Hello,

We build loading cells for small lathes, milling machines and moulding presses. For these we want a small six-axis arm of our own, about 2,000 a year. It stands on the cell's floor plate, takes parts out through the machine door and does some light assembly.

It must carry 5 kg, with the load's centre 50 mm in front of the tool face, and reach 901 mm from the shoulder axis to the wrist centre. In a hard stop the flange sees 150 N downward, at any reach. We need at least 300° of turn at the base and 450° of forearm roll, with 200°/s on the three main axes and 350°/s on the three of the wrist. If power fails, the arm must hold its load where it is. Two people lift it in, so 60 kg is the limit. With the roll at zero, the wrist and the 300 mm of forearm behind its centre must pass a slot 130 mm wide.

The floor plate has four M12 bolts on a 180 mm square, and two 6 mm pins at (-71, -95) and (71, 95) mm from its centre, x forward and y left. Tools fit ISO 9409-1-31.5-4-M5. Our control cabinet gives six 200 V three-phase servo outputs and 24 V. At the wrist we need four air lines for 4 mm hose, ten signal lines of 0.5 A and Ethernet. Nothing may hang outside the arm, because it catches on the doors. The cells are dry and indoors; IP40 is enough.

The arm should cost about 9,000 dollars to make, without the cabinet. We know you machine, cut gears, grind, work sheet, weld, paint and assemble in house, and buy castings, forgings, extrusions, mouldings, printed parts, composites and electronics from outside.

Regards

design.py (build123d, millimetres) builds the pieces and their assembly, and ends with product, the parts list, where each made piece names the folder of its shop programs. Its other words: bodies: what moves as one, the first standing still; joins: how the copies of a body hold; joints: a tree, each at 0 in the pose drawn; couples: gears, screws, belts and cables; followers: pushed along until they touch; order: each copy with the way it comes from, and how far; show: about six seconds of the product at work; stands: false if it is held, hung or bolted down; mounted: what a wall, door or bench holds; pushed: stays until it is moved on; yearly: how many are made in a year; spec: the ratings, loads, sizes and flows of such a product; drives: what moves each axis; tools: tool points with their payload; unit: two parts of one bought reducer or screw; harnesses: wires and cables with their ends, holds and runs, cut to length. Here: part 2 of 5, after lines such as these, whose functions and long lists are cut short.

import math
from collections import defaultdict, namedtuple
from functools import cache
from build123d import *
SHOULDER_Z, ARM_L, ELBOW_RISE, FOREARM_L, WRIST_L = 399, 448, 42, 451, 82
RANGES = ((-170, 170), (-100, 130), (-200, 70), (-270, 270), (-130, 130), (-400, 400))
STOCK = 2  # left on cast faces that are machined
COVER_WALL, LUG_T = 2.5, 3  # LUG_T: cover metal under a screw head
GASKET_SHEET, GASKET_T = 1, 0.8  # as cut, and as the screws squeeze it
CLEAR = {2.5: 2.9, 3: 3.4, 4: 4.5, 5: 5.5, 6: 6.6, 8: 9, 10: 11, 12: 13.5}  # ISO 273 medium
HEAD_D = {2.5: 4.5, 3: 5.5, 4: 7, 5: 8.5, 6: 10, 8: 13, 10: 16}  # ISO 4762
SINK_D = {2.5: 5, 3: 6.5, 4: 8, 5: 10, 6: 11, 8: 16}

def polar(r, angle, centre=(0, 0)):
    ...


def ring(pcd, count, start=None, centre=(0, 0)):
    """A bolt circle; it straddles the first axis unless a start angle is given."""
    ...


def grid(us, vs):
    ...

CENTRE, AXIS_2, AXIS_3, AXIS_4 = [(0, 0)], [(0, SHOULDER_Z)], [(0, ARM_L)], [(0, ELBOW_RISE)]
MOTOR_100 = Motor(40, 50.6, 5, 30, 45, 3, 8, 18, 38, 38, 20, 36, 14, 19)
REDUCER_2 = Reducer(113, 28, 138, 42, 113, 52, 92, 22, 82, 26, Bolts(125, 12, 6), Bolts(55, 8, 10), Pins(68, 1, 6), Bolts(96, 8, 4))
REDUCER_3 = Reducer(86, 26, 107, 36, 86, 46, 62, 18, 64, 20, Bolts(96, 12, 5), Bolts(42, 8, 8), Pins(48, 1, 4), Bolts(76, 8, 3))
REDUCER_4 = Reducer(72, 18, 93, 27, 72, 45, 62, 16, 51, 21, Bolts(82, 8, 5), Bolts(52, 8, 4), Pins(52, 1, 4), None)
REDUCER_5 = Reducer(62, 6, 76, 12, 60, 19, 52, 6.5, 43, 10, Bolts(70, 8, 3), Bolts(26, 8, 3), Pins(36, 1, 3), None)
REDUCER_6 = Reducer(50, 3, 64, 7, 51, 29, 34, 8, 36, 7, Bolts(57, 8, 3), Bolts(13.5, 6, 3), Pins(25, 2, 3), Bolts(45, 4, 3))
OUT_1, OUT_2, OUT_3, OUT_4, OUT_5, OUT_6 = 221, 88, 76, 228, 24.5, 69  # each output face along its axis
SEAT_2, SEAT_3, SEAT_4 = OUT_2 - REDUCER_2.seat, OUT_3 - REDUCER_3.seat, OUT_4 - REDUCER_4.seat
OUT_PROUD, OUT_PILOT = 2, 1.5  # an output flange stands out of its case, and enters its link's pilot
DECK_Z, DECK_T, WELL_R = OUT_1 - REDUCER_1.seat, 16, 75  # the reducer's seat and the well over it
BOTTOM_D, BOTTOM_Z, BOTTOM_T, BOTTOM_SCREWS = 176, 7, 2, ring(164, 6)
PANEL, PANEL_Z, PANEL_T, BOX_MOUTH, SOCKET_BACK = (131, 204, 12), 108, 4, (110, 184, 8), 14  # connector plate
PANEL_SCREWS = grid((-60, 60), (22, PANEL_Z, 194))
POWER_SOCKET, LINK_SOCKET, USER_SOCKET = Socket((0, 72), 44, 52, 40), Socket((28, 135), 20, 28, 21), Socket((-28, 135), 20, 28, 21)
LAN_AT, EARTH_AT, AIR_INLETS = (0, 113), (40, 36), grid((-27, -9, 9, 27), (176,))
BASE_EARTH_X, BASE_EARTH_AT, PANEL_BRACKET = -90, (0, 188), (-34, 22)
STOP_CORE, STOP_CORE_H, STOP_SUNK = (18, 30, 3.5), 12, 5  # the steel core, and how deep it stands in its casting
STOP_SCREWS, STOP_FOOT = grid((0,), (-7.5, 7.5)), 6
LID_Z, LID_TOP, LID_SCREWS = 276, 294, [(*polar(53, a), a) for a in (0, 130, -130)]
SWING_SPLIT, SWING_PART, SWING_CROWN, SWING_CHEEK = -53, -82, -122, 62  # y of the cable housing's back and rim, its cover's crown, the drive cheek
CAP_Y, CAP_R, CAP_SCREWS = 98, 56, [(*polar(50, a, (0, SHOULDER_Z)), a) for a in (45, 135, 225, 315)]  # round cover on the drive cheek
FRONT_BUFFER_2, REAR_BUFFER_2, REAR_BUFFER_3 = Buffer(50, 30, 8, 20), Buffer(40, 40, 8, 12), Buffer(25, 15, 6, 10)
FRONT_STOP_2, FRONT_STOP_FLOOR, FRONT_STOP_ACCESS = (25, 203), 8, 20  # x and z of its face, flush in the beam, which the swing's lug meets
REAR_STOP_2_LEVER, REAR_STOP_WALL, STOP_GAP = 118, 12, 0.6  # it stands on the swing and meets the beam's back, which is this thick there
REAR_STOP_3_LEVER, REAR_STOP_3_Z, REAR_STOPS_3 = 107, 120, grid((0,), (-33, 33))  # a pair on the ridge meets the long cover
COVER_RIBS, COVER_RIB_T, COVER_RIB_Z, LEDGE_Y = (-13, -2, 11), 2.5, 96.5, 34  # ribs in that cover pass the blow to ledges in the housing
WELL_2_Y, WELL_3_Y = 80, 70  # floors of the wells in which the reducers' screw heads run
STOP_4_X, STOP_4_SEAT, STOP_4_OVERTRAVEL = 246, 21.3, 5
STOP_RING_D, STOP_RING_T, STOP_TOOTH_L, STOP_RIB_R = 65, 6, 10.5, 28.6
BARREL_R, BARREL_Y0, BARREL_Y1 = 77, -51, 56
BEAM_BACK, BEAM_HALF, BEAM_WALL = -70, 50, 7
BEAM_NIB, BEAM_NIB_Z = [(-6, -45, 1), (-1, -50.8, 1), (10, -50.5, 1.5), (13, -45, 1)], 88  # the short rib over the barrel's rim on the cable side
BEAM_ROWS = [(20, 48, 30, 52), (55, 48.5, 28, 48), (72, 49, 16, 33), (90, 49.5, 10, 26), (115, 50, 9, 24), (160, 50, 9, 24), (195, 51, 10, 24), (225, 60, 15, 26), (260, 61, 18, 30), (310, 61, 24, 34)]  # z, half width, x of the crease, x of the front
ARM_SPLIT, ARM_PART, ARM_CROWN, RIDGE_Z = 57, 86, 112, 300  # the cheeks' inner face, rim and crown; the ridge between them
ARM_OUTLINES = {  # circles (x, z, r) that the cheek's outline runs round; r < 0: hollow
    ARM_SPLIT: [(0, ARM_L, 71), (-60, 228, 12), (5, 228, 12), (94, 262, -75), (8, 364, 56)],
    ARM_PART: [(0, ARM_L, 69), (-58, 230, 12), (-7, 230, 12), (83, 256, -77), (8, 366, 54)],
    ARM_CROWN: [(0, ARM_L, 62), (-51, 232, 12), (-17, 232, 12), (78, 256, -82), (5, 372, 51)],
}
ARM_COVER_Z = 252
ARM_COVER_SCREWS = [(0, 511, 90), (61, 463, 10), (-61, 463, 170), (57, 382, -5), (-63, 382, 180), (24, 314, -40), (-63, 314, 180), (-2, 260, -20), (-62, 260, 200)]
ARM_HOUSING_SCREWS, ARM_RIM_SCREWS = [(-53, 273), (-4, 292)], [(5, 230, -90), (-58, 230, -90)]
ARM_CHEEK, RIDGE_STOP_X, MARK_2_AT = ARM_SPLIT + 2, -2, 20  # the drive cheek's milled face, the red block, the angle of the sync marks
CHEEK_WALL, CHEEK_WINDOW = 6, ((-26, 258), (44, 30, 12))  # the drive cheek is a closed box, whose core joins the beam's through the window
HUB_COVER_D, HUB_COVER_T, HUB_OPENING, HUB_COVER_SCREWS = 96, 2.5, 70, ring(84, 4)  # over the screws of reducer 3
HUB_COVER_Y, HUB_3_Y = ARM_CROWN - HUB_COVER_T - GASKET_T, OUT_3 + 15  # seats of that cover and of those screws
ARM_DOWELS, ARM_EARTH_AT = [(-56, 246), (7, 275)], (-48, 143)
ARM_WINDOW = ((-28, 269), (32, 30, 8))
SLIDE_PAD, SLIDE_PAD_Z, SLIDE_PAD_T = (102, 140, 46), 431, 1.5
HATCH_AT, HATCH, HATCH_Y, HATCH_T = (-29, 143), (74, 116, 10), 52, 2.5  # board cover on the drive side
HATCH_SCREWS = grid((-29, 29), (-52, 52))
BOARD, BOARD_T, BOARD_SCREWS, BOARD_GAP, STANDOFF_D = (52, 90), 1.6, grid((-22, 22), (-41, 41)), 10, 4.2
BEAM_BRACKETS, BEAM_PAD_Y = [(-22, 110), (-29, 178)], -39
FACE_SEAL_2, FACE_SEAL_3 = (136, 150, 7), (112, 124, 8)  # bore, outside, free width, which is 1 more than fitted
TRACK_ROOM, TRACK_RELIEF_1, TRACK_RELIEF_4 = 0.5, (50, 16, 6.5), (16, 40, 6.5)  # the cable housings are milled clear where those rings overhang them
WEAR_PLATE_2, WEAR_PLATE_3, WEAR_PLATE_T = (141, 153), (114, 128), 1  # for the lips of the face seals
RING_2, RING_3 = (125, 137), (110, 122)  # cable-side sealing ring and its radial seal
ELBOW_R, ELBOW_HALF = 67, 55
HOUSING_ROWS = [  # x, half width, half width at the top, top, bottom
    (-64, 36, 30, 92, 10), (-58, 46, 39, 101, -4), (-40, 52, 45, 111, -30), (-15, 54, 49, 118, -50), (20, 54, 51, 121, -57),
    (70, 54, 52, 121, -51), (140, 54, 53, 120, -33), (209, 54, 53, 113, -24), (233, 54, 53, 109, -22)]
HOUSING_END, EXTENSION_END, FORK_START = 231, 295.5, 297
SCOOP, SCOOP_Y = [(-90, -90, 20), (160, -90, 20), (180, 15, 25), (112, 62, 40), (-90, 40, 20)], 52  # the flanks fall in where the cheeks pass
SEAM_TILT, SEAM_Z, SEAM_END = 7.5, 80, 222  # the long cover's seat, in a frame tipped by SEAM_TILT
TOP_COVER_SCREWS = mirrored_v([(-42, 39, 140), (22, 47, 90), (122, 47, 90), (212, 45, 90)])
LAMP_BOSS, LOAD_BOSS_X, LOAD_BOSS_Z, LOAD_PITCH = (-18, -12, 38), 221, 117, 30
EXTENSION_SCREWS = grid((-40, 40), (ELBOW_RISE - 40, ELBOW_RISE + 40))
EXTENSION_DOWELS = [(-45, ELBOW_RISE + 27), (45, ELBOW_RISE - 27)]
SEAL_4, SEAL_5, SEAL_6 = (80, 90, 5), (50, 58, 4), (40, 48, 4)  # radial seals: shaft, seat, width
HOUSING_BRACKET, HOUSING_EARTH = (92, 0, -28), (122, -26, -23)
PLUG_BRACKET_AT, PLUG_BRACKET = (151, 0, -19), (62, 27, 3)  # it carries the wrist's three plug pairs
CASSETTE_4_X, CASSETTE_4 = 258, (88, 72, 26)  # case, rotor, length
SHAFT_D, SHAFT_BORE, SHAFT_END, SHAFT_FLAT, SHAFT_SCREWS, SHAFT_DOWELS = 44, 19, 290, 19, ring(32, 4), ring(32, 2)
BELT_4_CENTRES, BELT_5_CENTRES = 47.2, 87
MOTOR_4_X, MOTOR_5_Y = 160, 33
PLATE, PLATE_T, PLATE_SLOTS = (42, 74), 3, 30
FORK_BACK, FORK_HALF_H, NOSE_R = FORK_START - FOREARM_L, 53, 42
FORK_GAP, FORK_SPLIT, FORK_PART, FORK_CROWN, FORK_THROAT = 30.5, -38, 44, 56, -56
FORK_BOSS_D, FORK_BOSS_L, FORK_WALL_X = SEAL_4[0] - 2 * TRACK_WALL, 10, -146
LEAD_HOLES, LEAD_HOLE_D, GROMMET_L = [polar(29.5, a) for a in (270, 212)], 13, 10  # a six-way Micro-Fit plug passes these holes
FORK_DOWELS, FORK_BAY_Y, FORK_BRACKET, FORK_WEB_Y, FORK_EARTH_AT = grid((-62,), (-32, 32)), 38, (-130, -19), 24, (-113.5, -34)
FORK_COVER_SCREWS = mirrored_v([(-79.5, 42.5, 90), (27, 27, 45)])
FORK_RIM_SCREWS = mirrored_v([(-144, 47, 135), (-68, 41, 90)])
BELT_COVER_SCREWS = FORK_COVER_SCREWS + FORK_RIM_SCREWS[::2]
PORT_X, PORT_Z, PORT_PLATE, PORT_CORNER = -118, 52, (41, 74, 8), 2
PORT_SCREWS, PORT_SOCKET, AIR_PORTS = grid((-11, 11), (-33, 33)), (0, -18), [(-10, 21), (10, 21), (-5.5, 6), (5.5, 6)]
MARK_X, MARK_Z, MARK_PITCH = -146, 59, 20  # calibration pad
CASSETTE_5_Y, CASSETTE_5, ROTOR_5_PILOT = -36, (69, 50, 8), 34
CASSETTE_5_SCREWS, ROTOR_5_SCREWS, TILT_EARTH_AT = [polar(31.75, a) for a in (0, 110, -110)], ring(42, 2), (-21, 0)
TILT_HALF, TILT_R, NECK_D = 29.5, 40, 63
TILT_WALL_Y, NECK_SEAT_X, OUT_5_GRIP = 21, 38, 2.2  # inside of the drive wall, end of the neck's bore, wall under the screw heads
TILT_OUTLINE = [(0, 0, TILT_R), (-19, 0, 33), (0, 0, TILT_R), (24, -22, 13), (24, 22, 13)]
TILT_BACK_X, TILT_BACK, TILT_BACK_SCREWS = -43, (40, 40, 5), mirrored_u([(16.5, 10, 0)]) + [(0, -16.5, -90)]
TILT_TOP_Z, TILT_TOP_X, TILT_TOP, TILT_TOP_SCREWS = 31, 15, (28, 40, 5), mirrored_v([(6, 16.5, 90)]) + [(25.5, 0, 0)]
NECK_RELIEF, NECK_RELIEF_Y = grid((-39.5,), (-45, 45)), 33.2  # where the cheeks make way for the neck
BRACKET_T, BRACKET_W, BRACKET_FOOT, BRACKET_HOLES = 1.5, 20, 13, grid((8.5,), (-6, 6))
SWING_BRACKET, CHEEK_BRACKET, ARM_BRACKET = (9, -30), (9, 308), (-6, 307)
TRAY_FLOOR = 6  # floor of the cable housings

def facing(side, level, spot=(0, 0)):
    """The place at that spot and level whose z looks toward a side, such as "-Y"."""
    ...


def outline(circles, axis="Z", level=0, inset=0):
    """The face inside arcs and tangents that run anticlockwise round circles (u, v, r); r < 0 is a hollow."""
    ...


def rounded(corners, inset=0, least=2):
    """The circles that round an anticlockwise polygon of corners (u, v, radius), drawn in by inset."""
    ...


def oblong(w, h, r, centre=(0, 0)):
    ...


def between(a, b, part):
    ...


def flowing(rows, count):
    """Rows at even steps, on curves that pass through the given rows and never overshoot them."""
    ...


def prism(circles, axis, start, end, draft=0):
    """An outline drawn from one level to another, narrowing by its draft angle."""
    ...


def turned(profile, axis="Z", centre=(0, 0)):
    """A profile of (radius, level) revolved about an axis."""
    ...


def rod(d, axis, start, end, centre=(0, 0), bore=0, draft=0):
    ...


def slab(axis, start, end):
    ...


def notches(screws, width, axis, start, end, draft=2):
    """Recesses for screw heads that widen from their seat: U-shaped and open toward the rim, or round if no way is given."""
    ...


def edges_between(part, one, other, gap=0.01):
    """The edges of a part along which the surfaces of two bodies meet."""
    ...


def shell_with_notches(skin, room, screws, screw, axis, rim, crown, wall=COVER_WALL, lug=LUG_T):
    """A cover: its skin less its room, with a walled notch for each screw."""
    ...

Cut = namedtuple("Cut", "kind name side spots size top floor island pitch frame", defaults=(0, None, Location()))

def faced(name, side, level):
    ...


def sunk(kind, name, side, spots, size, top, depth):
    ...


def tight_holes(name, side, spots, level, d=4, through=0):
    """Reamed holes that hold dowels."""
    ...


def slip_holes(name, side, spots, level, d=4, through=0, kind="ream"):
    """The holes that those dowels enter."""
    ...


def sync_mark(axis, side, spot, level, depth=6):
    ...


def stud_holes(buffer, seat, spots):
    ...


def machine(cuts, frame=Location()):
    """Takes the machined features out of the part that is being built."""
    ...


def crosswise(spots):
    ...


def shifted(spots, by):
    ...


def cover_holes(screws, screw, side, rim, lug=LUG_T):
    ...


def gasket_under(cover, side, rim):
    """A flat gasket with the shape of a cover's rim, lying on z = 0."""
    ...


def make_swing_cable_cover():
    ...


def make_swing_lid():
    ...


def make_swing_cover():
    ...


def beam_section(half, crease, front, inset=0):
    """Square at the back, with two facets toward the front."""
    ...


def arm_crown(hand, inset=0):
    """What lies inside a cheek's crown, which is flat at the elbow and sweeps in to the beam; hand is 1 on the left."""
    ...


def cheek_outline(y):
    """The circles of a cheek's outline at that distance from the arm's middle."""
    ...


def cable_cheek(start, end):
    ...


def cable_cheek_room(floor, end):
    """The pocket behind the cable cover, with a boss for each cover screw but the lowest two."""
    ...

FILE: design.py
def drive_cheek(inset, start):
    """It has the shape of the cable housing and its cover together."""
    crown = arm_crown(1, inset)
    with BuildPart() as side:
        loft([outline(cheek_outline(y), "Y", y, inset) for y in (ARM_SPLIT - 17, ARM_PART, ARM_CROWN + 1)])
    with BuildPart() as cheek:
        add(side.part)
        add(crown, mode=Mode.INTERSECT)
        fillet(edges_between(cheek, side.part, crown), 4)
        add(slab("Y", start, ARM_CROWN + 5), mode=Mode.INTERSECT)
    return cheek.part


FRONT_STOP_2_SEAT = facing("+X", FRONT_STOP_2[0] - FRONT_BUFFER_2.h, (0, FRONT_STOP_2[1]))
REAR_STOP_3_SEAT = Pos(0, 0, ARM_L) * Rot(0, RANGES[2][0] + 180, 0) * Pos(-REAR_STOP_3_LEVER, 0, -REAR_STOP_3_Z - STOP_GAP - REAR_BUFFER_3.h)


def buffer_bays(width, start, end, draft):
    """Round each buffer on the ridge, open toward the back."""
    return [REAR_STOP_3_SEAT * bay for bay in notches([(*p, 180) for p in REAR_STOPS_3], width, "Z", start, end, draft)]


def throat(inset=0):
    """The gap between the cheeks, in which the elbow housing swings over the ridge."""
    return rounded([(-130, 265, 9), (-36, RIDGE_Z - 1, 20), (-11, RIDGE_Z, 20), (14, RIDGE_Z, 9), (70, 182, 9), (130, 182, 9), (130, 560, 9), (-130, 560, 9)], inset)


@cache
def lower_arm_skin():
    with BuildPart() as beam:
        loft([outline(beam_section(*row[1:]), "Z", row[0]) for row in flowing(BEAM_ROWS, 16)])
    with BuildPart() as gap:
        add(prism(throat(), "Y", -100, 100))
        add(prism(rounded([(0, ARM_SPLIT - 1.5, 300), (-140, ARM_SPLIT + 1.5, 5), (-140, -110, 5), (140, -110, 5), (140, ARM_SPLIT + 1.5, 5)]), "Z", 150, 570), mode=Mode.INTERSECT)
    with BuildPart() as skin:
        add(beam.part)
        add(prism(rounded(BEAM_NIB), "Z", BARREL_R - 4, BEAM_NIB_Z + 1) & prism(rounded([(-20, 60, 1), (20, 60, 1), (20, BEAM_NIB_Z - 1, 1), (0, BEAM_NIB_Z, 1), (-20, BEAM_NIB_Z - 1, 1)]), "Y", -60, -40))
        add(drive_cheek(0, ARM_SPLIT - 3))
        add([gap.part, slab("Y", -ARM_SPLIT - STOCK, -120)], mode=Mode.SUBTRACT)
        add(buffer_bays(REAR_BUFFER_3.d + 4, 0, REAR_BUFFER_3.h, 15), mode=Mode.SUBTRACT)
        add(FRONT_STOP_2_SEAT * rod(FRONT_BUFFER_2.d + 0.6, "Z", 0, FRONT_BUFFER_2.h + 5, draft=-1.2), mode=Mode.SUBTRACT)
        add(turned([(0, BARREL_Y0 - STOCK), (BARREL_R - 3, BARREL_Y0 - STOCK), (BARREL_R, BARREL_Y0 + 1), (BARREL_R, BARREL_Y1 - 1), (BARREL_R - 3, BARREL_Y1 + STOCK), (0, BARREL_Y1 + STOCK)], "Y"))
        add(prism(oblong(HATCH[0] + 3, HATCH[1] + 3, HATCH[2] + 1, HATCH_AT), "Y", BEAM_HALF - 10, HATCH_Y + STOCK, 4))
    return skin.part


@cache
def lower_arm_core():
    wall_y, seat_y = OUT_2 - REDUCER_2.seat - 14, OUT_2 - REDUCER_2.seat + STOCK
    mouth, bore, well = RING_2[0] / 2 - STOCK, REDUCER_2.tail_d / 2 - STOCK, REDUCER_2.flange_d / 2 - 1.5
    with BuildPart() as core:
        loft([outline(beam_section(*row[1:], BEAM_WALL), "Z", row[0]) for row in [(20, *BEAM_ROWS[5][1:]), *BEAM_ROWS[5:]]], ruled=True)
        add([slab("Y", wall_y - 1, 100) & slab("Z", 0, 84), slab("Y", 15 - ARM_SPLIT, -100) & slab("Z", 205, 400)], mode=Mode.SUBTRACT)
        add(prism(rounded([(-130, 257, 9), (-40, 288, 20), (6, 284, 9), (62, 182, 9), (130, 182, 9), (130, 560, 9), (-130, 560, 9)]), "Y", -100, 100), mode=Mode.SUBTRACT)
        add(turned([(0, BARREL_Y0 - 25), (mouth, BARREL_Y0 - 25), (mouth, BARREL_Y0 + 8), (67, BARREL_Y0 + 8), (71, BARREL_Y0 + 12), (71, wall_y - 4), (67, wall_y),
                    (bore, wall_y), (bore, seat_y), (well, seat_y), (well, BARREL_Y1 + 25), (0, BARREL_Y1 + 25)], "Y"))
        add(prism(oblong(BOARD[0] + 4, BOARD[1] + 4, 4, HATCH_AT), "Y", 20, HATCH_Y + 25))
        add(prism(oblong(*ARM_WINDOW[1], ARM_WINDOW[0]), "Y", -ARM_SPLIT - 25, -20))
        add(prism(oblong(*CHEEK_WINDOW[1], CHEEK_WINDOW[0]), "Y", 30, ARM_SPLIT + CHEEK_WALL + 2))
        with BuildPart(mode=Mode.PRIVATE) as box:
            add(drive_cheek(CHEEK_WALL, ARM_SPLIT + CHEEK_WALL))
            add(turned([(0, 50), (68, 50), (68, WELL_3_Y + 3), (HUB_OPENING / 2 - 2, HUB_3_Y - 0.5), (HUB_OPENING / 2 - 5, HUB_3_Y + STOCK), (0, HUB_3_Y + STOCK)], "Y", AXIS_3[0]), mode=Mode.SUBTRACT)
            add(rod(HUB_COVER_D - 2, "Y", HUB_COVER_Y - 8, ARM_CROWN, AXIS_3[0], draft=-30), mode=Mode.SUBTRACT)
            add(rod(HUB_OPENING, "Y", HUB_COVER_Y - 9, ARM_CROWN + 25, AXIS_3[0]))
        add(box.part)
        add(FRONT_STOP_2_SEAT * rod(FRONT_BUFFER_2.d + 10, "Z", -FRONT_STOP_FLOOR - 1, FRONT_BUFFER_2.h, draft=-3), mode=Mode.SUBTRACT)
        add(prism(oblong(2 * BEAM_HALF, REAR_BUFFER_2.d + 10, 2, (0, REAR_STOP_2_LEVER)), "X", BEAM_BACK + REAR_STOP_WALL, BEAM_BACK, -55), mode=Mode.SUBTRACT)
        add(buffer_bays(REAR_BUFFER_3.d + 14, -7, 6, 28) + buffer_bays(14, -REAR_BUFFER_3.stud_l - 9, -6, 28), mode=Mode.SUBTRACT)
        add([prism(oblong(18, 24, 4, (x + 7, z)), "Y", BEAM_PAD_Y, -BEAM_HALF, -10) for x, z in BEAM_BRACKETS], mode=Mode.SUBTRACT)
        add(rod(12, "Y", BEAM_PAD_Y + 2, -BEAM_HALF, ARM_EARTH_AT, draft=-10), mode=Mode.SUBTRACT)
    return core.part


@cache
def lower_arm_hub_core():
    with BuildPart() as core:
        add(turned([(0, 30), (55, 30), (55, WELL_3_Y), (42, WELL_3_Y), (41, OUT_3 - OUT_PILOT - STOCK), (9, OUT_3 - OUT_PILOT - STOCK),
                    (9, ARM_PART + 25), (0, ARM_PART + 25)], "Y", AXIS_3[0]))
    return core.part


LOWER_ARM_CUTS = [
    Cut("seat", "cover seat", "+Y", AXIS_3, HUB_COVER_D + 1, ARM_CROWN, HUB_COVER_Y),
    Cut("seat", "reducer 3 washers", "+Y", AXIS_3, HUB_OPENING - 4, HUB_3_Y + STOCK, HUB_3_Y),
    Cut("drill", "reducer 3 screws", "+Y", ring(*REDUCER_3.output[:2], centre=AXIS_3[0]), CLEAR[REDUCER_3.output.screw], HUB_3_Y, OUT_3 - 4),
    sunk("tap", "cover screws", "+Y", shifted(HUB_COVER_SCREWS, AXIS_3[0]), 4, HUB_COVER_Y, 10),
    Cut("seat", "barrel face", "+Y", CENTRE, 2 * BARREL_R + 2, BARREL_Y1 + STOCK, BARREL_Y1),
    sync_mark(2, "+Y", polar(BARREL_R + 0.7, MARK_2_AT), BARREL_Y1, 8),
    Cut("seat", "reducer 2 seat", "+Y", CENTRE, REDUCER_2.flange_d + 1, BARREL_Y1, SEAT_2),
    Cut("fit", "reducer 2 pilot", "+Y", CENTRE, REDUCER_2.tail_d, SEAT_2, SEAT_2 - 15),
    Cut("tap", "reducer 2 screws", "+Y", ring(*REDUCER_2.mount[:2]), 6, SEAT_2, SEAT_2 - 16),
    Cut("pocket", "board cover face", "+Y", [HATCH_AT], (HATCH[0] + 8, HATCH[1] + 8, 12), HATCH_Y + STOCK, HATCH_Y),
    Cut("tap", "board cover screws", "+Y", shifted(HATCH_SCREWS, HATCH_AT), 4, HATCH_Y, HATCH_Y - 14),
    Cut("pocket", "cable housing face", "-Y", [(-18, 255)], (130, 120, 12), -ARM_SPLIT - 5, -ARM_SPLIT),
    Cut("tap", "cable housing screws", "-Y", ARM_HOUSING_SCREWS + ARM_RIM_SCREWS, 5, -ARM_SPLIT, -ARM_SPLIT + 11.5),
    tight_holes("cable housing dowels", "-Y", ARM_DOWELS, -ARM_SPLIT),
    Cut("seat", "barrel face", "-Y", CENTRE, 2 * BARREL_R + 2, BARREL_Y0 - STOCK, BARREL_Y0),
    Cut("fit", "sealing ring seat", "-Y", CENTRE, RING_2[0], BARREL_Y0, BARREL_Y0 + 5),
    Cut("seat", "cheek face", "-Y", AXIS_3, 150, ARM_SPLIT - STOCK, ARM_CHEEK),
    sunk("seat", "wear plate seat", "-Y", AXIS_3, WEAR_PLATE_3[1] + 0.3, ARM_CHEEK, WEAR_PLATE_T),
    Cut("seat", "reducer 3 well", "-Y", AXIS_3, REDUCER_3.nose_d + 3, ARM_CHEEK + WEAR_PLATE_T, OUT_3 - OUT_PILOT),
    Cut("fit", "reducer 3 pilot", "-Y", AXIS_3, REDUCER_3.out_d, OUT_3 - OUT_PILOT, OUT_3),
    tight_holes("reducer 3 dowel", "-Y", ring(*REDUCER_3.pins[:2], centre=AXIS_3[0]), OUT_3),
    sync_mark(3, "-Y", (-ELBOW_R - 4, ARM_L), ARM_CHEEK),
    Cut("pocket", "stop core seat", "+X", [(0, RIDGE_Z - STOP_SUNK + 8)], (STOP_CORE[1] + 10, 16, 4.5), 20, RIDGE_STOP_X - STOP_CORE[0] / 2),
    Cut("sink", "buffer nut", "-X", [(0, FRONT_STOP_2[1])], FRONT_STOP_ACCESS, BEAM_BACK, FRONT_STOP_2[0] - FRONT_BUFFER_2.h - FRONT_STOP_FLOOR),
    sunk("drill", "buffer stud", "-X", [(0, FRONT_STOP_2[1])], CLEAR[FRONT_BUFFER_2.stud], FRONT_STOP_2[0] - FRONT_BUFFER_2.h - FRONT_STOP_FLOOR, FRONT_STOP_FLOOR + 1),
]
LOWER_ARM_JIG = [sunk("tap", "stop block screws", "+Z", shifted(STOP_SCREWS, (RIDGE_STOP_X, 0)), 6, RIDGE_Z - STOP_SUNK, 12),
                 sunk("tap", "earth screw", "+Y", [ARM_EARTH_AT], 4, BEAM_PAD_Y + 2, 7), stud_holes(REAR_BUFFER_3, REAR_STOP_3_SEAT, REAR_STOPS_3),
                 Cut("tap", "bracket screws", "+Y", [p for at in BEAM_BRACKETS for p in shifted(BRACKET_HOLES, at)], 3, BEAM_PAD_Y, BEAM_PAD_Y - 6)]


def make_lower_arm():
    with BuildPart() as arm:
        add(lower_arm_skin())
        add([lower_arm_core(), lower_arm_hub_core()], mode=Mode.SUBTRACT)
        machine(LOWER_ARM_CUTS + LOWER_ARM_JIG)
    return arm.part


@cache
def arm_cable_housing_casting():
    floor = -ARM_SPLIT - TRAY_FLOOR
    with BuildPart() as casting:
        add(cable_cheek(ARM_SPLIT - STOCK, ARM_PART + STOCK))
        add(cable_cheek_room(floor, -ARM_PART - STOCK - 1), mode=Mode.SUBTRACT)
        add(rod(RING_3[0] - 4, "Y", floor - 1, STOCK + 1 - ARM_SPLIT, AXIS_3[0], draft=3), mode=Mode.SUBTRACT)
        add(notches(ARM_RIM_SCREWS, 11, "Y", -ARM_SPLIT - 4, -ARM_PART, 2.5), mode=Mode.SUBTRACT)
    return casting.part


ARM_CABLE_HOUSING_CUTS = [
    faced("back", "+Y", -ARM_SPLIT),
    Cut("fit", "seal seat", "+Y", AXIS_3, RING_3[1], -ARM_SPLIT, -ARM_SPLIT - 4),
    Cut("seat", "cable way", "+Y", AXIS_3, RING_3[0] + 2, -ARM_SPLIT - 4, -ARM_SPLIT - TRAY_FLOOR - 1),
    Cut("pocket", "cable window", "+Y", [ARM_WINDOW[0]], ARM_WINDOW[1], -ARM_SPLIT, -ARM_SPLIT - TRAY_FLOOR - 4),
    Cut("drill", "housing screws", "+Y", ARM_HOUSING_SCREWS + ARM_RIM_SCREWS, CLEAR[5], -ARM_SPLIT, -ARM_SPLIT - 7),
    Cut("tap", "bracket screws", "+Y", shifted(BRACKET_HOLES, ARM_BRACKET), 3, -ARM_SPLIT, -ARM_SPLIT - TRAY_FLOOR - 1),
    slip_holes("dowels", "+Y", ARM_DOWELS, -ARM_SPLIT),
    faced("rim", "-Y", -ARM_PART),
    Cut("tap", "cover screws", "-Y", ARM_COVER_SCREWS, 4, -ARM_PART, 10 - ARM_PART),
]


def make_arm_cable_housing():
    with BuildPart() as housing:
        add(arm_cable_housing_casting())
        machine(ARM_CABLE_HOUSING_CUTS)
    return housing.part


def arm_cover_body(inset, start):
    inner, outer, crown = ARM_OUTLINES[ARM_PART], ARM_OUTLINES[ARM_CROWN], arm_crown(-1, inset)
    with BuildPart() as side:
        loft([outline(between(inner, outer, t), "Y", -ARM_PART - t * (ARM_CROWN - ARM_PART), inset * 1.05) for t in (-0.4, 1.05)], ruled=True)
    with BuildPart() as body:
        add(side.part)
        add(crown, mode=Mode.INTERSECT)
        add(prism(oblong(400, 400, 5, (0, ARM_COVER_Z + 200 + inset)), "Y", -70, -120, 3), mode=Mode.INTERSECT)
        fillet(edges_between(body, side.part, crown), 4 - inset)
        add(slab("Y", start, -120), mode=Mode.INTERSECT)
    return body.part


@cache
def arm_cable_cover_shell():
    rim = -ARM_PART - GASKET_T
    return shell_with_notches(arm_cover_body(0, rim), arm_cover_body(COVER_WALL, rim + 1), ARM_COVER_SCREWS, 4, "Y", rim, -ARM_CROWN)


ARM_CABLE_COVER_JIG = cover_holes(ARM_COVER_SCREWS, 4, "-Y", -ARM_PART - GASKET_T)


@cache
def make_arm_cable_cover():
    with BuildPart() as cover:
        add(arm_cable_cover_shell())
        machine(ARM_CABLE_COVER_JIG)
    return cover.part


def make_slide_pad():
    """It lines the cable cover where the harness sweeps over it as axis 3 turns."""
    with BuildPart() as pad:
        with BuildSketch():
            RectangleRounded(*SLIDE_PAD)
        extrude(amount=SLIDE_PAD_T)
    return pad.part


def make_arm_cover():
    with BuildPart() as cover:
        with BuildSketch():
            Circle(HUB_COVER_D / 2)
            with Locations(HUB_COVER_SCREWS):
                Circle(CLEAR[4] / 2, mode=Mode.SUBTRACT)
        extrude(amount=HUB_COVER_T)
    return cover.part


# ---------------------------------------------------------------- elbow housing and extension
SEAM = Rot(0, -SEAM_TILT, 0)
MOTOR_4_Z = ELBOW_RISE + BELT_4_CENTRES


def forearm_section(half, top_half, top, bottom, inset=0):
    """Flat sides, a slight ridge and keel, and shoulders that lean in toward the top."""
    side = [(half - 0.5, bottom + 1.5, 16), (half, top - 48, 60), (top_half, top - 1.5, 9)]
    return rounded([(0, bottom, 150), *side, (0, top, 150), *((-y, z, r) for y, z, r in reversed(side))], inset)


@cache
def forearm_body(inset=0):
    rows = flowing(HOUSING_ROWS, 19)
    with BuildPart() as body:
        loft([outline(forearm_section(*row[1:], inset), "X", row[0] + inset * max(0, min(1, -row[0] / 60))) for row in rows])
    return body.part


LEDGE_X = round((SEAM.inverse() * Pos(REAR_STOP_3_LEVER, 0, REAR_STOP_3_Z)).position.X)


def ledges(out, start, end):
    """What the cover's ribs stand on, in the seam's frame."""
    return [prism(oblong(COVER_RIBS[-1] - COVER_RIBS[0] + 8, out - LEDGE_Y, 3, (LEDGE_X, hand * (out + LEDGE_Y) / 2)), "Z", start, end) for hand in (1, -1)]


@cache
def housing_skin():
    hub = ELBOW_HALF + STOCK
    with BuildPart() as skin:
        add(forearm_body())
        add(SEAM * prism(oblong(600, 200, 2, (SEAM_END - STOCK - 300, 0)), "Z", SEAM_Z + STOCK, 200), mode=Mode.SUBTRACT)
        add([prism(rounded(SCOOP), "Y", hand * SCOOP_Y, hand * ELBOW_HALF, -80) for hand in (1, -1)], mode=Mode.SUBTRACT)
        add(turned([(0, -hub), (ELBOW_R - 4, -hub), (ELBOW_R, 4 - hub), (ELBOW_R + 2, 0), (ELBOW_R, hub - 4), (ELBOW_R - 4, hub), (0, hub)], "Y"))
        add(prism([(LOAD_BOSS_X, y, 9.5) for y in (-LOAD_PITCH / 2, LOAD_PITCH / 2)], "Z", LOAD_BOSS_Z - 10, LOAD_BOSS_Z, 12))
    return skin.part

@cache
def housing_core():
    wall_y, wall_x, side = SEAT_3 - 12, SEAT_4 - 11, ELBOW_HALF - 9.5
    mouth, bore, well = RING_3[0] / 2 - STOCK, REDUCER_3.tail_d / 2 - STOCK, REDUCER_3.flange_d / 2 - 1.5
    with BuildPart() as core:
        add(prism(rounded([(-49, 0, 14), (20, -47, 14), (70, -41, 40), (140, -23, 40), (wall_x, -18, 14), (wall_x, 150, 14), (-49, 150, 14)]), "Y", -side, side))
        fillet(core.edges().filter_by(Plane.XZ), 12)
        add(rod(2 * ELBOW_R - 14, "Y", wall_y, 70), mode=Mode.SUBTRACT)
        add([SEAM * boss for boss in notches(TOP_COVER_SCREWS, 11, "Z", SEAM_Z - 16, SEAM_Z + STOCK, 0)], mode=Mode.SUBTRACT)
        add([SEAM * ledge for ledge in ledges(ELBOW_HALF, SEAM_Z - 16, SEAM_Z + STOCK)], mode=Mode.SUBTRACT)
        add(turned([(0, -80), (mouth, -80), (mouth, 1 - side), (58, 1 - side), (62, 5 - side), (62, wall_y - 4), (58, wall_y), (bore, wall_y),
                    (bore, SEAT_3 + STOCK), (well, SEAT_3 + STOCK), (well, 80), (0, 80)], "Y"))
        add(turned([(0, wall_x - 9), (REDUCER_4.tail_d / 2 - STOCK, wall_x - 9), (REDUCER_4.tail_d / 2 - STOCK, SEAT_4 + STOCK), (REDUCER_4.flange_d / 2 - 1.5, SEAT_4 + STOCK),
                    (REDUCER_4.flange_d / 2 - 1.5, HOUSING_END + 25), (0, HOUSING_END + 25)], "X", AXIS_4[0]))
        add(prism(oblong(34, 16, 6, (0, -8)), "X", 160, HOUSING_END + 24))  # way for the cassette's leads
        add([prism([(y * PLATE_SLOTS, MOTOR_4_Z, 6.5), (y * 55, MOTOR_4_Z - 4, 12)], "X", MOTOR_4_X + PLATE_T - STOCK, MOTOR_4_X + PLATE_T + 10) for y in (-1, 1)], mode=Mode.SUBTRACT)  # motor lugs
        add(prism(oblong(24, 18, 4, (HOUSING_BRACKET[0], 7)), "Z", HOUSING_BRACKET[2], -50, -10), mode=Mode.SUBTRACT)
        add(prism(oblong(16, 24, 4, (PLUG_BRACKET_AT[0] + 7, 0)), "Z", PLUG_BRACKET_AT[2], -30, -10), mode=Mode.SUBTRACT)
        add(rod(12, "Z", HOUSING_EARTH[2], -35, HOUSING_EARTH[:2], draft=-10), mode=Mode.SUBTRACT)
    return core.part


HOUSING_CUTS = [
    faced("drive face", "+Y", ELBOW_HALF),
    Cut("fit", "seal seat", "+Y", CENTRE, FACE_SEAL_3[1], ELBOW_HALF, ELBOW_HALF - 3),
    Cut("seat", "reducer 3 seat", "+Y", CENTRE, REDUCER_3.flange_d + 1, ELBOW_HALF - 3, SEAT_3),
    Cut("fit", "reducer 3 pilot", "+Y", CENTRE, REDUCER_3.tail_d, SEAT_3, SEAT_3 - 13),
    Cut("tap", "reducer 3 screws", "+Y", ring(*REDUCER_3.mount[:2]), 5, SEAT_3, SEAT_3 - 14),
    sync_mark(3, "+Y", (-ELBOW_R, 0), ELBOW_HALF),
    faced("cable face", "-Y", -ELBOW_HALF),
    Cut("fit", "sealing ring seat", "-Y", CENTRE, RING_3[0], -ELBOW_HALF, 5 - ELBOW_HALF),
    faced("front face", "+X", HOUSING_END),
    Cut("seat", "reducer 4 seat", "+X", AXIS_4, REDUCER_4.flange_d + 1, HOUSING_END, SEAT_4),
    Cut("fit", "reducer 4 pilot", "+X", AXIS_4, REDUCER_4.tail_d, SEAT_4, SEAT_4 - 12),
    Cut("tap", "reducer 4 screws", "+X", ring(*REDUCER_4.mount[:2], centre=AXIS_4[0]), REDUCER_4.mount.screw, SEAT_4, SEAT_4 - 20),
    Cut("tap", "extension screws", "+X", EXTENSION_SCREWS, 6, HOUSING_END, HOUSING_END - 14),
    tight_holes("extension dowels", "+X", EXTENSION_DOWELS, HOUSING_END),
]
HOUSING_SEAM_CUTS = [
    Cut("pocket", "cover seat", "+Z", [(SEAM_END - 155, 0)], (310, 150, 11), SEAM_Z + 9, SEAM_Z),
    Cut("tap", "cover screws", "+Z", TOP_COVER_SCREWS, 4, SEAM_Z, SEAM_Z - 10),
]
HOUSING_TOP_CUTS = [
    Cut("pocket", "motor plate seat", "+Z", [(MOTOR_4_X + PLATE_T - 11, 0)], (22, 88, 6.5), MOTOR_4_Z + 14, MOTOR_4_Z - 12),
    Cut("tap", "extra load screws", "+Z", grid((LOAD_BOSS_X,), (-LOAD_PITCH / 2, 0, LOAD_PITCH / 2)), 4, LOAD_BOSS_Z, LOAD_BOSS_Z - 9),
]
HOUSING_JIG = [Cut("tap", "motor plate screws", "-X", grid((-PLATE_SLOTS, PLATE_SLOTS), (MOTOR_4_Z,)), 4, MOTOR_4_X + PLATE_T, MOTOR_4_X + PLATE_T + 12),
               Cut("tap", "bracket screws", "+Z", shifted(crosswise(BRACKET_HOLES), HOUSING_BRACKET), 3, HOUSING_BRACKET[2], HOUSING_BRACKET[2] - 6),
               sunk("tap", "plug bracket screws", "+Z", shifted(BRACKET_HOLES, PLUG_BRACKET_AT), 3, PLUG_BRACKET_AT[2], 6),
               sunk("tap", "earth screw", "+Z", [HOUSING_EARTH[:2]], 4, HOUSING_EARTH[2], 7)]


def make_elbow_housing():
    with BuildPart() as housing:
        add(housing_skin())
        add(housing_core(), mode=Mode.SUBTRACT)
        machine(HOUSING_SEAM_CUTS, SEAM)
        machine(HOUSING_CUTS + HOUSING_TOP_CUTS + HOUSING_JIG)
    return housing.part


def top_cover_body(inset, start, end):
    """The forearm above the seam, in the seam's frame."""
    x, y, d = LAMP_BOSS
    lamp = SEAM.inverse() * Pos(x, y, 116) * Rot(0, -11, 0)
    with BuildPart() as body:
        add(SEAM.inverse() * forearm_body(inset))
        add(lamp * rod(d + 8 - 2 * inset, "Z", -6 - inset, 2 - inset, draft=35))
        if not inset:
            add(lamp * rod(6, "Z", 2.3, 1.2, draft=60), mode=Mode.SUBTRACT)  # drilling mark for a signal lamp
        add(prism(oblong(600, 200, 5, (end - 300, 0)), "Z", start, 140, 3), mode=Mode.INTERSECT)
    return body.part


def cover_rib(x, rim):
    """An arch over motor 4, with a foot on each ledge."""
    with BuildPart() as rib:
        add(prism(oblong(COVER_RIB_T, 2 * ELBOW_HALF + 10, 1, (x, 0)), "Z", rim - 2, rim + 32, -1.5))
        add(prism(rounded([(LEDGE_Y + 3, rim - 8, 2), (LEDGE_Y - 3, COVER_RIB_Z, 12), (3 - LEDGE_Y, COVER_RIB_Z, 12), (-LEDGE_Y - 3, rim - 8, 2)]), "X", x - 5, x + 5), mode=Mode.SUBTRACT)
    return rib.part


@cache
def housing_cover_shell():
    rim = SEAM_Z + GASKET_T
    with BuildPart() as room:
        add(top_cover_body(COVER_WALL, rim - 1, SEAM_END - 4))
        add([cover_rib(LEDGE_X + x, rim) for x in COVER_RIBS], mode=Mode.SUBTRACT)
    return shell_with_notches(top_cover_body(0, rim, SEAM_END - 1), room.part, TOP_COVER_SCREWS, 4, "Z", rim, 125)


HOUSING_COVER_JIG = cover_holes(TOP_COVER_SCREWS, 4, "+Z", SEAM_Z + GASKET_T)


@cache
def make_housing_cover():
    with BuildPart() as cover:
        add(housing_cover_shell())
        machine(HOUSING_COVER_JIG)
    return cover.part


@cache
def extension_skin():
    with BuildPart() as skin:
        loft([outline(forearm_section(54, 53, 110, -22.5), "X", HOUSING_END - STOCK),
              outline(forearm_section(52.8, 51.8, ELBOW_RISE + FORK_HALF_H + 0.5, ELBOW_RISE - FORK_HALF_H - 0.5), "X", EXTENSION_END + STOCK)], ruled=True)
        add(rod(3, "X", EXTENSION_END + STOCK + 1, EXTENSION_END - 6, (0, ELBOW_RISE + FORK_HALF_H + 1.5), draft=2), mode=Mode.SUBTRACT)  # sync mark of axis 4
    return skin.part


@cache
def extension_core():
    with BuildPart() as core:
        add(prism(rounded([(35, 6, 20), (35, 78, 20), (22, 98, 10), (-22, 98, 10), (-35, 78, 20), (-35, 6, 20), (-20, -15, 8), (20, -15, 8)]), "X", HOUSING_END - 22, CASSETTE_4_X + STOCK, 1.5))
        add(rod(SEAL_4[1] - 5, "X", CASSETTE_4_X + STOCK, EXTENSION_END + 22, AXIS_4[0]))
        add(prism(oblong(HEAD_D[6] - 0.5, HEAD_D[6], 1, (STOP_4_X, ELBOW_RISE)), "Y", STOP_RIB_R, 40), mode=Mode.SUBTRACT)  # stop rib
    return core.part


CASSETTE_4_SCREWS = ring(80, 2, 0)
EXTENSION_CUTS = [
    faced("back", "-X", HOUSING_END),
    Cut("drill", "screws", "-X", EXTENSION_SCREWS, CLEAR[6], HOUSING_END, HOUSING_END + 20),
    slip_holes("dowels", "-X", EXTENSION_DOWELS, HOUSING_END),
    faced("front", "+X", EXTENSION_END),
    Cut("fit", "seal seat", "+X", AXIS_4, SEAL_4[1], EXTENSION_END, EXTENSION_END - SEAL_4[2]),
    Cut("seat", "cassette seat", "+X", AXIS_4, CASSETTE_4[0] + 0.4, EXTENSION_END - SEAL_4[2], CASSETTE_4_X),
    Cut("sink", "screw heads", "+X", EXTENSION_SCREWS, SINK_D[6], EXTENSION_END, HOUSING_END + 18),
]
EXTENSION_JIG = [Cut("tap", "cassette screws", "+X", shifted(CASSETTE_4_SCREWS, AXIS_4[0]), 3, CASSETTE_4_X, CASSETTE_4_X - 8)]


def make_extension():
    with BuildPart() as extension:
        add(extension_skin())
        add(extension_core(), mode=Mode.SUBTRACT)
        machine(EXTENSION_CUTS + EXTENSION_JIG)
    return extension.part


# ---------------------------------------------------------------- wrist
def fork_outline(back=FORK_BACK, r=5):
    return [(0, 0, NOSE_R), (back + r, FORK_HALF_H - r, r), (back + r, r - FORK_HALF_H, r)]


@cache
def fork_skin():
    scoop = rounded([(-33, -26, 14), (40, -40, 2), (40, 31, 2), (-33, 31, 14)])
    gap = rounded([(FORK_THROAT, -60, 3), (80, -60, 3), (80, FORK_GAP - 2.5, 3), (FORK_THROAT, FORK_GAP - 2.5, 3)])
    with BuildPart() as skin:
        add(prism(fork_outline(FORK_BACK - STOCK, 1), "Y", FORK_SPLIT - STOCK, FORK_PART + STOCK))
        for up in (1, -1):
            add(prism(gap, "Z", 0, 60 * up, -1.5), mode=Mode.SUBTRACT)
            add(Rot(0, up * (90 - RANGES[4][1]), 0) * prism(scoop, "Z", 30 * up, 110 * up, -1.2), mode=Mode.SUBTRACT)
        add(rod(FORK_BOSS_D + 2 * STOCK, "X", FORK_BACK, FORK_BACK - FORK_BOSS_L - STOCK))
        add(prism(oblong(PORT_PLATE[0] + 3, PORT_PLATE[1] + 2, 3, (PORT_X + 1, 0)), "Z", 46, PORT_Z + STOCK, 4))
        add(prism([(MARK_X, y, 6) for y in (-MARK_PITCH / 2, MARK_PITCH / 2)], "Z", 50, MARK_Z, 6))
    return skin.part


@cache
def fork_core():
    with BuildPart() as core:
        add(prism(rounded([(-63, -16, 6), (-63, 16, 6), (-89, 43, 6), (FORK_WALL_X, 46, 6), (FORK_WALL_X, -46, 6), (-89, -43, 6)]), "Y", FORK_SPLIT - 22, FORK_WEB_Y))
        add(prism(oblong(28, 84, 6, (FORK_WALL_X + 14, 0)), "Y", 0, FORK_BAY_Y))
        add(notches(FORK_RIM_SCREWS[::2], 11, "Y", FORK_SPLIT - STOCK, 50, 0), mode=Mode.SUBTRACT)
        add(prism(oblong(47, 43, 8, (-BELT_5_CENTRES, 0)), "Y", 0, FORK_PART + 22))  # the motor slides in it to tension the belt
        add(prism(oblong(42, PLATE[1] - 3, 8, (-BELT_5_CENTRES, 0)), "Y", MOTOR_5_Y + STOCK, FORK_PART + 22))
        add(prism(oblong(32, 55, 5, (PORT_X, 0)), "Z", 30, PORT_Z + 22))
        add(rod(SHAFT_BORE - 3, "X", FORK_WALL_X + 5, FORK_BACK - 35))
    return core.part


BOSS_END, PLATE_5_SCREWS = FORK_BACK - FORK_BOSS_L, grid((-BELT_5_CENTRES,), (-PLATE_SLOTS, PLATE_SLOTS))
FORK_CUTS = [
    faced("cable housing face", "-Y", FORK_SPLIT),
    Cut("tap", "cable housing screws", "-Y", FORK_RIM_SCREWS, 4, FORK_SPLIT, FORK_SPLIT + 7),
    tight_holes("cable housing dowels", "-Y", FORK_DOWELS, FORK_SPLIT),
    Cut("seat", "cheek face", "-Y", CENTRE, 109, FORK_GAP - 3, FORK_GAP),
    sync_mark(5, "-Y", (NOSE_R + 0.5, 0), FORK_GAP),
    Cut("seat", "neck relief", "-Y", NECK_RELIEF, 30, FORK_GAP - 3, NECK_RELIEF_Y),
    Cut("fit", "reducer 5 seat", "-Y", CENTRE, REDUCER_5.flange_d, FORK_GAP, OUT_5 + REDUCER_5.seat),
    Cut("seat", "reducer 5 bore", "-Y", CENTRE, REDUCER_5.tail_d + 1, OUT_5 + REDUCER_5.seat, FORK_PART + 1),
    faced("cover face", "+Y", FORK_PART),
    Cut("pocket", "motor plate seat", "+Y", [(-BELT_5_CENTRES, 0)], (PLATE[0] + 4, PLATE[1] + 1, 8.5), FORK_PART, MOTOR_5_Y),
    Cut("drill", "reducer 5 screws", "+Y", ring(*REDUCER_5.mount[:2]), CLEAR[3], FORK_PART, OUT_5 + REDUCER_5.seat - 1),
    Cut("sink", "reducer 5 screw heads", "+Y", ring(*REDUCER_5.mount[:2]), SINK_D[3], FORK_PART, FORK_PART - 3),
    Cut("tap", "cover screws", "+Y", BELT_COVER_SCREWS, 3, FORK_PART, FORK_PART - 5),
    Cut("tap", "motor plate screws", "+Y", PLATE_5_SCREWS, 4, MOTOR_5_Y, MOTOR_5_Y - 11),
    faced("boss", "-X", BOSS_END),
    Cut("seat", "back and seal track", "-X", CENTRE, 142, BOSS_END, FORK_BACK, FORK_BOSS_D),
    Cut("fit", "shaft pilot", "-X", CENTRE, SHAFT_D, BOSS_END, SHAFT_END - FOREARM_L),
    Cut("seat", "hose way", "-X", CENTRE, SHAFT_BORE, SHAFT_END - FOREARM_L, FORK_WALL_X + 1),
    Cut("drill", "shaft screws", "-X", SHAFT_SCREWS, CLEAR[5], SHAFT_END - FOREARM_L, FORK_WALL_X),
    slip_holes("shaft dowels", "-X", crosswise(SHAFT_DOWELS), SHAFT_END - FOREARM_L),
    sync_mark(4, "-X", (0, FORK_HALF_H + 0.5), FORK_BACK, 3),
    Cut("drill", "cassette leads", "-X", LEAD_HOLES, LEAD_HOLE_D, BOSS_END, FORK_WALL_X + 1),
    Cut("sink", "shaft screw heads", "+X", SHAFT_SCREWS, SINK_D[5], FORK_THROAT, FORK_WALL_X - 3),
    Cut("pocket", "port plate seat", "+Z", [(PORT_X + 2, 0)], (46, 96, 6.5), PORT_Z + STOCK, PORT_Z),
    Cut("pocket", "calibration slot", "+Z", [(MARK_X, 0)], (5.5, 10, 2), MARK_Z, MARK_Z - 1.5),
    Cut("tap", "port plate screws", "+Z", shifted(PORT_SCREWS, (PORT_X, 0)), 3, PORT_Z, PORT_Z - 9),
    Cut("tap", "calibration tool", "+Z", grid((MARK_X,), (-MARK_PITCH / 2, MARK_PITCH / 2)), 4, MARK_Z, MARK_Z - 8),
]
FORK_JIG = [sunk("tap", "bracket screws", "-Y", shifted([(v, -u) for u, v in BRACKET_HOLES], FORK_BRACKET), 3, FORK_BAY_Y, 7),
            sunk("tap", "earth screw", "-Y", [FORK_EARTH_AT], 4, FORK_WEB_Y, 7)]


def make_fork():
    with BuildPart() as fork:
        add(fork_skin())
        add(fork_core(), mode=Mode.SUBTRACT)
        machine(FORK_CUTS + FORK_JIG)
    return fork.part


@cache
def wrist_cable_housing_casting():
    back, rim = FORK_SPLIT + STOCK, -FORK_PART - STOCK
    cheek = [(0, 0, NOSE_R), (FORK_THROAT + 6, 42.4, 3), (FORK_THROAT + 6, -42.4, 3)]
    with BuildPart() as casting:
        add(prism(fork_outline(), "Y", back, rim, 2))
        add(prism(cheek, "Y", back, STOCK - FORK_GAP, 2))
        add(prism(oblong(76, 66, 8, (-104, 0)), "Y", rim - 1, back + 1, 3), mode=Mode.SUBTRACT)
    return casting.part


WRIST_CABLE_HOUSING_CUTS = [
    faced("cheek", "+Y", -FORK_GAP),
    Cut("pocket", "back", "+Y", [(FORK_THROAT - 57, 0)], (120, 130, 11), -FORK_GAP, FORK_SPLIT),
    Cut("seat", "neck relief", "+Y", NECK_RELIEF, 30, -FORK_GAP, -NECK_RELIEF_Y),
    Cut("drill", "housing screws", "+Y", FORK_RIM_SCREWS, CLEAR[4], FORK_SPLIT, -FORK_PART - 0.5),
    slip_holes("dowels", "+Y", FORK_DOWELS, FORK_SPLIT, through=1),
    Cut("pocket", "seal track relief", "+Y", [(FORK_BACK + TRACK_ROOM - TRACK_RELIEF_4[0] / 2, 0)], TRACK_RELIEF_4, FORK_SPLIT, -SEAL_4[0] / 2 - TRACK_ROOM),
    Cut("seat", "rotor way", "+Y", CENTRE, SEAL_5[0] + 2, -FORK_GAP, -FORK_GAP - 3),
    faced("rim", "-Y", -FORK_PART),
    Cut("fit", "cassette seat", "-Y", CENTRE, CASSETTE_5[0], -FORK_PART, CASSETTE_5_Y),
    Cut("fit", "seal seat", "-Y", CENTRE, SEAL_5[1], CASSETTE_5_Y, CASSETTE_5_Y + SEAL_5[2]),
    Cut("pocket", "plug channel", "-Y", [(-48, 0)], (52, 38, 6.5), -FORK_PART, 4 - FORK_PART),
    Cut("tap", "cassette screws", "-Y", CASSETTE_5_SCREWS, 2.5, CASSETTE_5_Y, 1 - FORK_GAP),
    Cut("tap", "cover screws", "-Y", FORK_COVER_SCREWS, 3, -FORK_PART, 7 - FORK_PART),
]


def make_wrist_cable_housing():
    with BuildPart() as housing:
        add(wrist_cable_housing_casting())
        machine(WRIST_CABLE_HOUSING_CUTS)
    return housing.part


def fork_cover_body(hand, inset, start):
    with BuildPart() as body:
        loft([outline(fork_outline(r=9), "Y", y * hand, inset + 0.3 + (y - FORK_PART) * 0.12) for y in (start, FORK_CROWN - inset)], ruled=True)
        fillet(body.faces().sort_by(Axis.Y)[0 if hand < 0 else -1].edges(), 7 - inset)
        if hand < 0:
            add(notches(FORK_RIM_SCREWS, 8 + 2 * inset, "Y", 2 - FORK_PART, -FORK_CROWN - 2), mode=Mode.SUBTRACT)
    return body.part


@cache
def fork_cover_shell(hand):
    rim, screws = FORK_PART + GASKET_T, BELT_COVER_SCREWS if hand > 0 else FORK_COVER_SCREWS
    return shell_with_notches(fork_cover_body(hand, 0, rim), fork_cover_body(hand, COVER_WALL, rim - 1), screws, 3, "Y", rim * hand, FORK_CROWN * hand)


WRIST_CABLE_COVER_JIG = cover_holes(FORK_COVER_SCREWS, 3, "-Y", -FORK_PART - GASKET_T)
WRIST_BELT_COVER_JIG = cover_holes(BELT_COVER_SCREWS, 3, "+Y", FORK_PART + GASKET_T)


@cache
def make_wrist_cable_cover():
    with BuildPart() as cover:
        add(fork_cover_shell(-1))
        machine(WRIST_CABLE_COVER_JIG)
    return cover.part


@cache
def make_wrist_belt_cover():
    with BuildPart() as cover:
        add(fork_cover_shell(1))
        machine(WRIST_BELT_COVER_JIG)
    return cover.part


NECK_END = OUT_6 - REDUCER_6.seat


def tilt_body(inset, y0, y1):
    return prism([(x, z, r - inset) for x, z, r in TILT_OUTLINE], "Y", y0, y1)


@cache
def tilt_skin():
    with BuildPart() as skin:
        add(tilt_body(0, -TILT_HALF - 1.5, TILT_HALF + 1.5))
        fillet(skin.edges().filter_by(Plane.XZ), 4)
        add(turned([(0, 20), (28, 20), (NECK_D / 2, 46), (NECK_D / 2, NECK_END + STOCK), (0, NECK_END + STOCK)], "X").rotate(Axis.X, 90))
    return skin.part


@cache
def tilt_core():
    with BuildPart() as core:
        add([tilt_body(5, -25, TILT_WALL_Y), rod(MOTOR_100.corner + 2, "X", 26, NECK_SEAT_X + 1) & slab("Y", -23, TILT_WALL_Y)])
        add([slab("X", TILT_BACK_X + 4, -100), slab("Z", TILT_TOP_Z - 4.5, 100)], mode=Mode.SUBTRACT)
        add(rod(REDUCER_6.tail_d - 2 * STOCK, "X", NECK_SEAT_X - 1, NECK_END + 22))
        add(rod(ROTOR_5_PILOT - 2 * STOCK, "Y", 0, -TILT_HALF - 22))
        add(prism(oblong(25, 27, 4, (0, 2)), "X", -30, -75))
        add(prism(oblong(16, 22, 4, (13, 0)), "Z", 20, 62))
    return core.part


TILT_CUTS = [
    Cut("seat", "drive face", "+Y", CENTRE, 108, TILT_HALF + 2 * STOCK, TILT_HALF),
    Cut("seat", "reducer 5 recess", "+Y", CENTRE, REDUCER_5.nose_d + 2, TILT_HALF, OUT_5 + OUT_PILOT),
    Cut("fit", "reducer 5 pilot", "+Y", CENTRE, REDUCER_5.out_d, OUT_5 + OUT_PILOT, OUT_5),
    Cut("drill", "reducer 5 screws", "+Y", ring(*REDUCER_5.output[:2]), CLEAR[3], OUT_5, TILT_WALL_Y - 1),
    tight_holes("reducer 5 dowel", "+Y", ring(*REDUCER_5.pins[:2]), OUT_5, REDUCER_5.pins.d, through=1),
    sync_mark(5, "+Y", (NOSE_R + 2.5, 0), TILT_HALF, 1),
    Cut("seat", "cable face", "-Y", CENTRE, 108, -TILT_HALF - STOCK, -TILT_HALF),
    Cut("fit", "cassette pilot", "-Y", CENTRE, ROTOR_5_PILOT, -TILT_HALF, 5.5 - TILT_HALF),
    Cut("sink", "reducer 5 screw heads", "-Y", ring(*REDUCER_5.output[:2]), SINK_D[3], TILT_WALL_Y, OUT_5 - OUT_5_GRIP),
    Cut("tap", "cassette and earth screws", "-Y", [*ROTOR_5_SCREWS, TILT_EARTH_AT], 3, -TILT_HALF, 6 - TILT_HALF),
    faced("neck", "+X", NECK_END),
    Cut("fit", "reducer 6 seat", "+X", CENTRE, REDUCER_6.tail_d, NECK_END, NECK_SEAT_X),
    Cut("tap", "reducer 6 screws", "+X", ring(*REDUCER_6.mount[:2]), 3, NECK_END, NECK_END - 10),
    Cut("pocket", "back cover seat", "-X", CENTRE, TILT_BACK, TILT_BACK_X - 10, TILT_BACK_X),
    Cut("tap", "back cover screws", "-X", TILT_BACK_SCREWS, 2.5, TILT_BACK_X, TILT_BACK_X + 5),
    Cut("pocket", "top cover seat", "+Z", [(TILT_TOP_X, 0)], TILT_TOP, TILT_TOP_Z + 10, TILT_TOP_Z),
    Cut("tap", "top cover screws", "+Z", TILT_TOP_SCREWS, 2.5, TILT_TOP_Z, TILT_TOP_Z - 5.5),
]


def make_tilt_housing():
    with BuildPart() as tilt:
        add(tilt_skin())
        add(tilt_core(), mode=Mode.SUBTRACT)
        machine(TILT_CUTS)
    return tilt.part


def tilt_cover_shell(side, seat, size, centre, screws):
    out, (w, h, r) = float(side[0] + "1"), size
    skin, room = (tilt_body(wall, -30, 30) & prism(oblong(w - 0.8 - 2 * wall, h - 0.8 - 2 * wall, r - wall, centre), side[1], seat - out * bool(wall), seat + 12 * out, 1.5) for wall in (0, 1.8))
    return shell_with_notches(skin, room, screws, 2.5, side[1], seat, seat + 10 * out, 1.8, TILT_LUG)


TILT_LUG = 2
TILT_BACK_COVER, TILT_TOP_COVER = ("-X", TILT_BACK_X, TILT_BACK, (0, 0), TILT_BACK_SCREWS), ("+Z", TILT_TOP_Z, TILT_TOP, (TILT_TOP_X, 0), TILT_TOP_SCREWS)
TILT_BACK_COVER_JIG, TILT_TOP_COVER_JIG = (cover_holes(screws, 2.5, side, seat, TILT_LUG) for side, seat, _, _, screws in (TILT_BACK_COVER, TILT_TOP_COVER))


def make_tilt_back_cover():
    with BuildPart() as cover:
        add(tilt_cover_shell(*TILT_BACK_COVER))
        machine(TILT_BACK_COVER_JIG)
    return cover.part


def make_tilt_top_cover():
    with BuildPart() as cover:
        add(tilt_cover_shell(*TILT_TOP_COVER))
        machine(TILT_TOP_COVER_JIG)
    return cover.part


# ---------------------------------------------------------------- gaskets
def make_swing_cable_gasket():
    return gasket_under(make_swing_cable_cover(), "Y", SWING_PART - GASKET_T)


def make_swing_gasket():
    return gasket_under(make_swing_cover(), "Y", CAP_Y + GASKET_T)


def make_lid_gasket():
    return gasket_under(make_swing_lid(), "Z", LID_Z + GASKET_T)


def make_arm_gasket():
    return gasket_under(make_arm_cable_cover(), "Y", -ARM_PART - GASKET_T)


def make_arm_cover_gasket():
    with BuildPart() as gasket:
        with BuildSketch():
            Circle(HUB_COVER_D / 2)
            Circle(HUB_OPENING / 2, mode=Mode.SUBTRACT)
            with Locations(HUB_COVER_SCREWS):
                Circle(CLEAR[4] / 2, mode=Mode.SUBTRACT)
        extrude(amount=GASKET_SHEET)
    return gasket.part


def make_housing_gasket():
    with BuildPart() as gasket:
        add(gasket_under(make_housing_cover(), "Z", SEAM_Z + GASKET_T))
        add(ledges(ELBOW_HALF - 3, 0, GASKET_SHEET))
        machine(cover_holes(TOP_COVER_SCREWS, 4, "+Z", 0))
    return gasket.part


def make_wrist_cable_gasket():
    return gasket_under(make_wrist_cable_cover(), "Y", -FORK_PART - GASKET_T)


def make_wrist_belt_gasket():
    return gasket_under(make_wrist_belt_cover(), "Y", FORK_PART + GASKET_T)


def make_board_gasket():
    with BuildPart() as gasket:
        with BuildSketch():
            RectangleRounded(*HATCH)
            RectangleRounded(BOARD[0] + 4, BOARD[1] + 4, 4, mode=Mode.SUBTRACT)
            with Locations(HATCH_SCREWS):
                Circle(CLEAR[4] / 2, mode=Mode.SUBTRACT)
        extrude(amount=GASKET_SHEET)
    return gasket.part


def make_connector_gasket():
    with BuildPart() as gasket:
        with BuildSketch():
            with Locations((0, PANEL_Z)):
                RectangleRounded(*PANEL)
                RectangleRounded(*BOX_MOUTH, mode=Mode.SUBTRACT)
            with Locations(PANEL_SCREWS):
                Circle(CLEAR[4] / 2, mode=Mode.SUBTRACT)
        extrude(amount=GASKET_SHEET)
    return gasket.part


def make_bottom_gasket():
    with BuildPart() as gasket:
        with BuildSketch():
            Circle(BOTTOM_D / 2)
            Circle(WELL_R, mode=Mode.SUBTRACT)
            with Locations(BOTTOM_SCREWS):
                Circle(CLEAR[4] / 2, mode=Mode.SUBTRACT)
        extrude(amount=GASKET_SHEET)
    return gasket.part


# ---------------------------------------------------------------- sheet metal
def socket_screws(socket):
    return shifted(grid(*[(-socket.pitch / 2, socket.pitch / 2)] * 2), socket.at)


SOCKETS = (POWER_SOCKET, LINK_SOCKET, USER_SOCKET)
PANEL_JIG = [
    Cut("tap", "socket screws", "+Z", [p for socket in SOCKETS for p in socket_screws(socket)], 3, PANEL_T, -1),
    Cut("tap", "bracket screws", "+Z", shifted(crosswise(BRACKET_HOLES), PANEL_BRACKET), 3, PANEL_T, -1),
    Cut("tap", "earth screw", "+Z", [EARTH_AT], 4, PANEL_T, -1.5),
    Cut("tap", "air unions", "+Z", AIR_INLETS, 10, PANEL_T, -2, pitch=1),
    Cut("tap", "Ethernet socket", "+Z", [LAN_AT], 12, PANEL_T, -2, pitch=1),
]


def make_connector_plate():
    with BuildPart() as plate:
        with BuildSketch():
            with Locations((0, PANEL_Z)):
                RectangleRounded(*PANEL)
            with Locations(PANEL_SCREWS):
                Circle(CLEAR[4] / 2, mode=Mode.SUBTRACT)
            for socket in SOCKETS:
                with Locations(socket.at):
                    Circle(socket.barrel / 2 + 0.25, mode=Mode.SUBTRACT)
        extrude(amount=PANEL_T)
        machine(PANEL_JIG)
    return plate.part
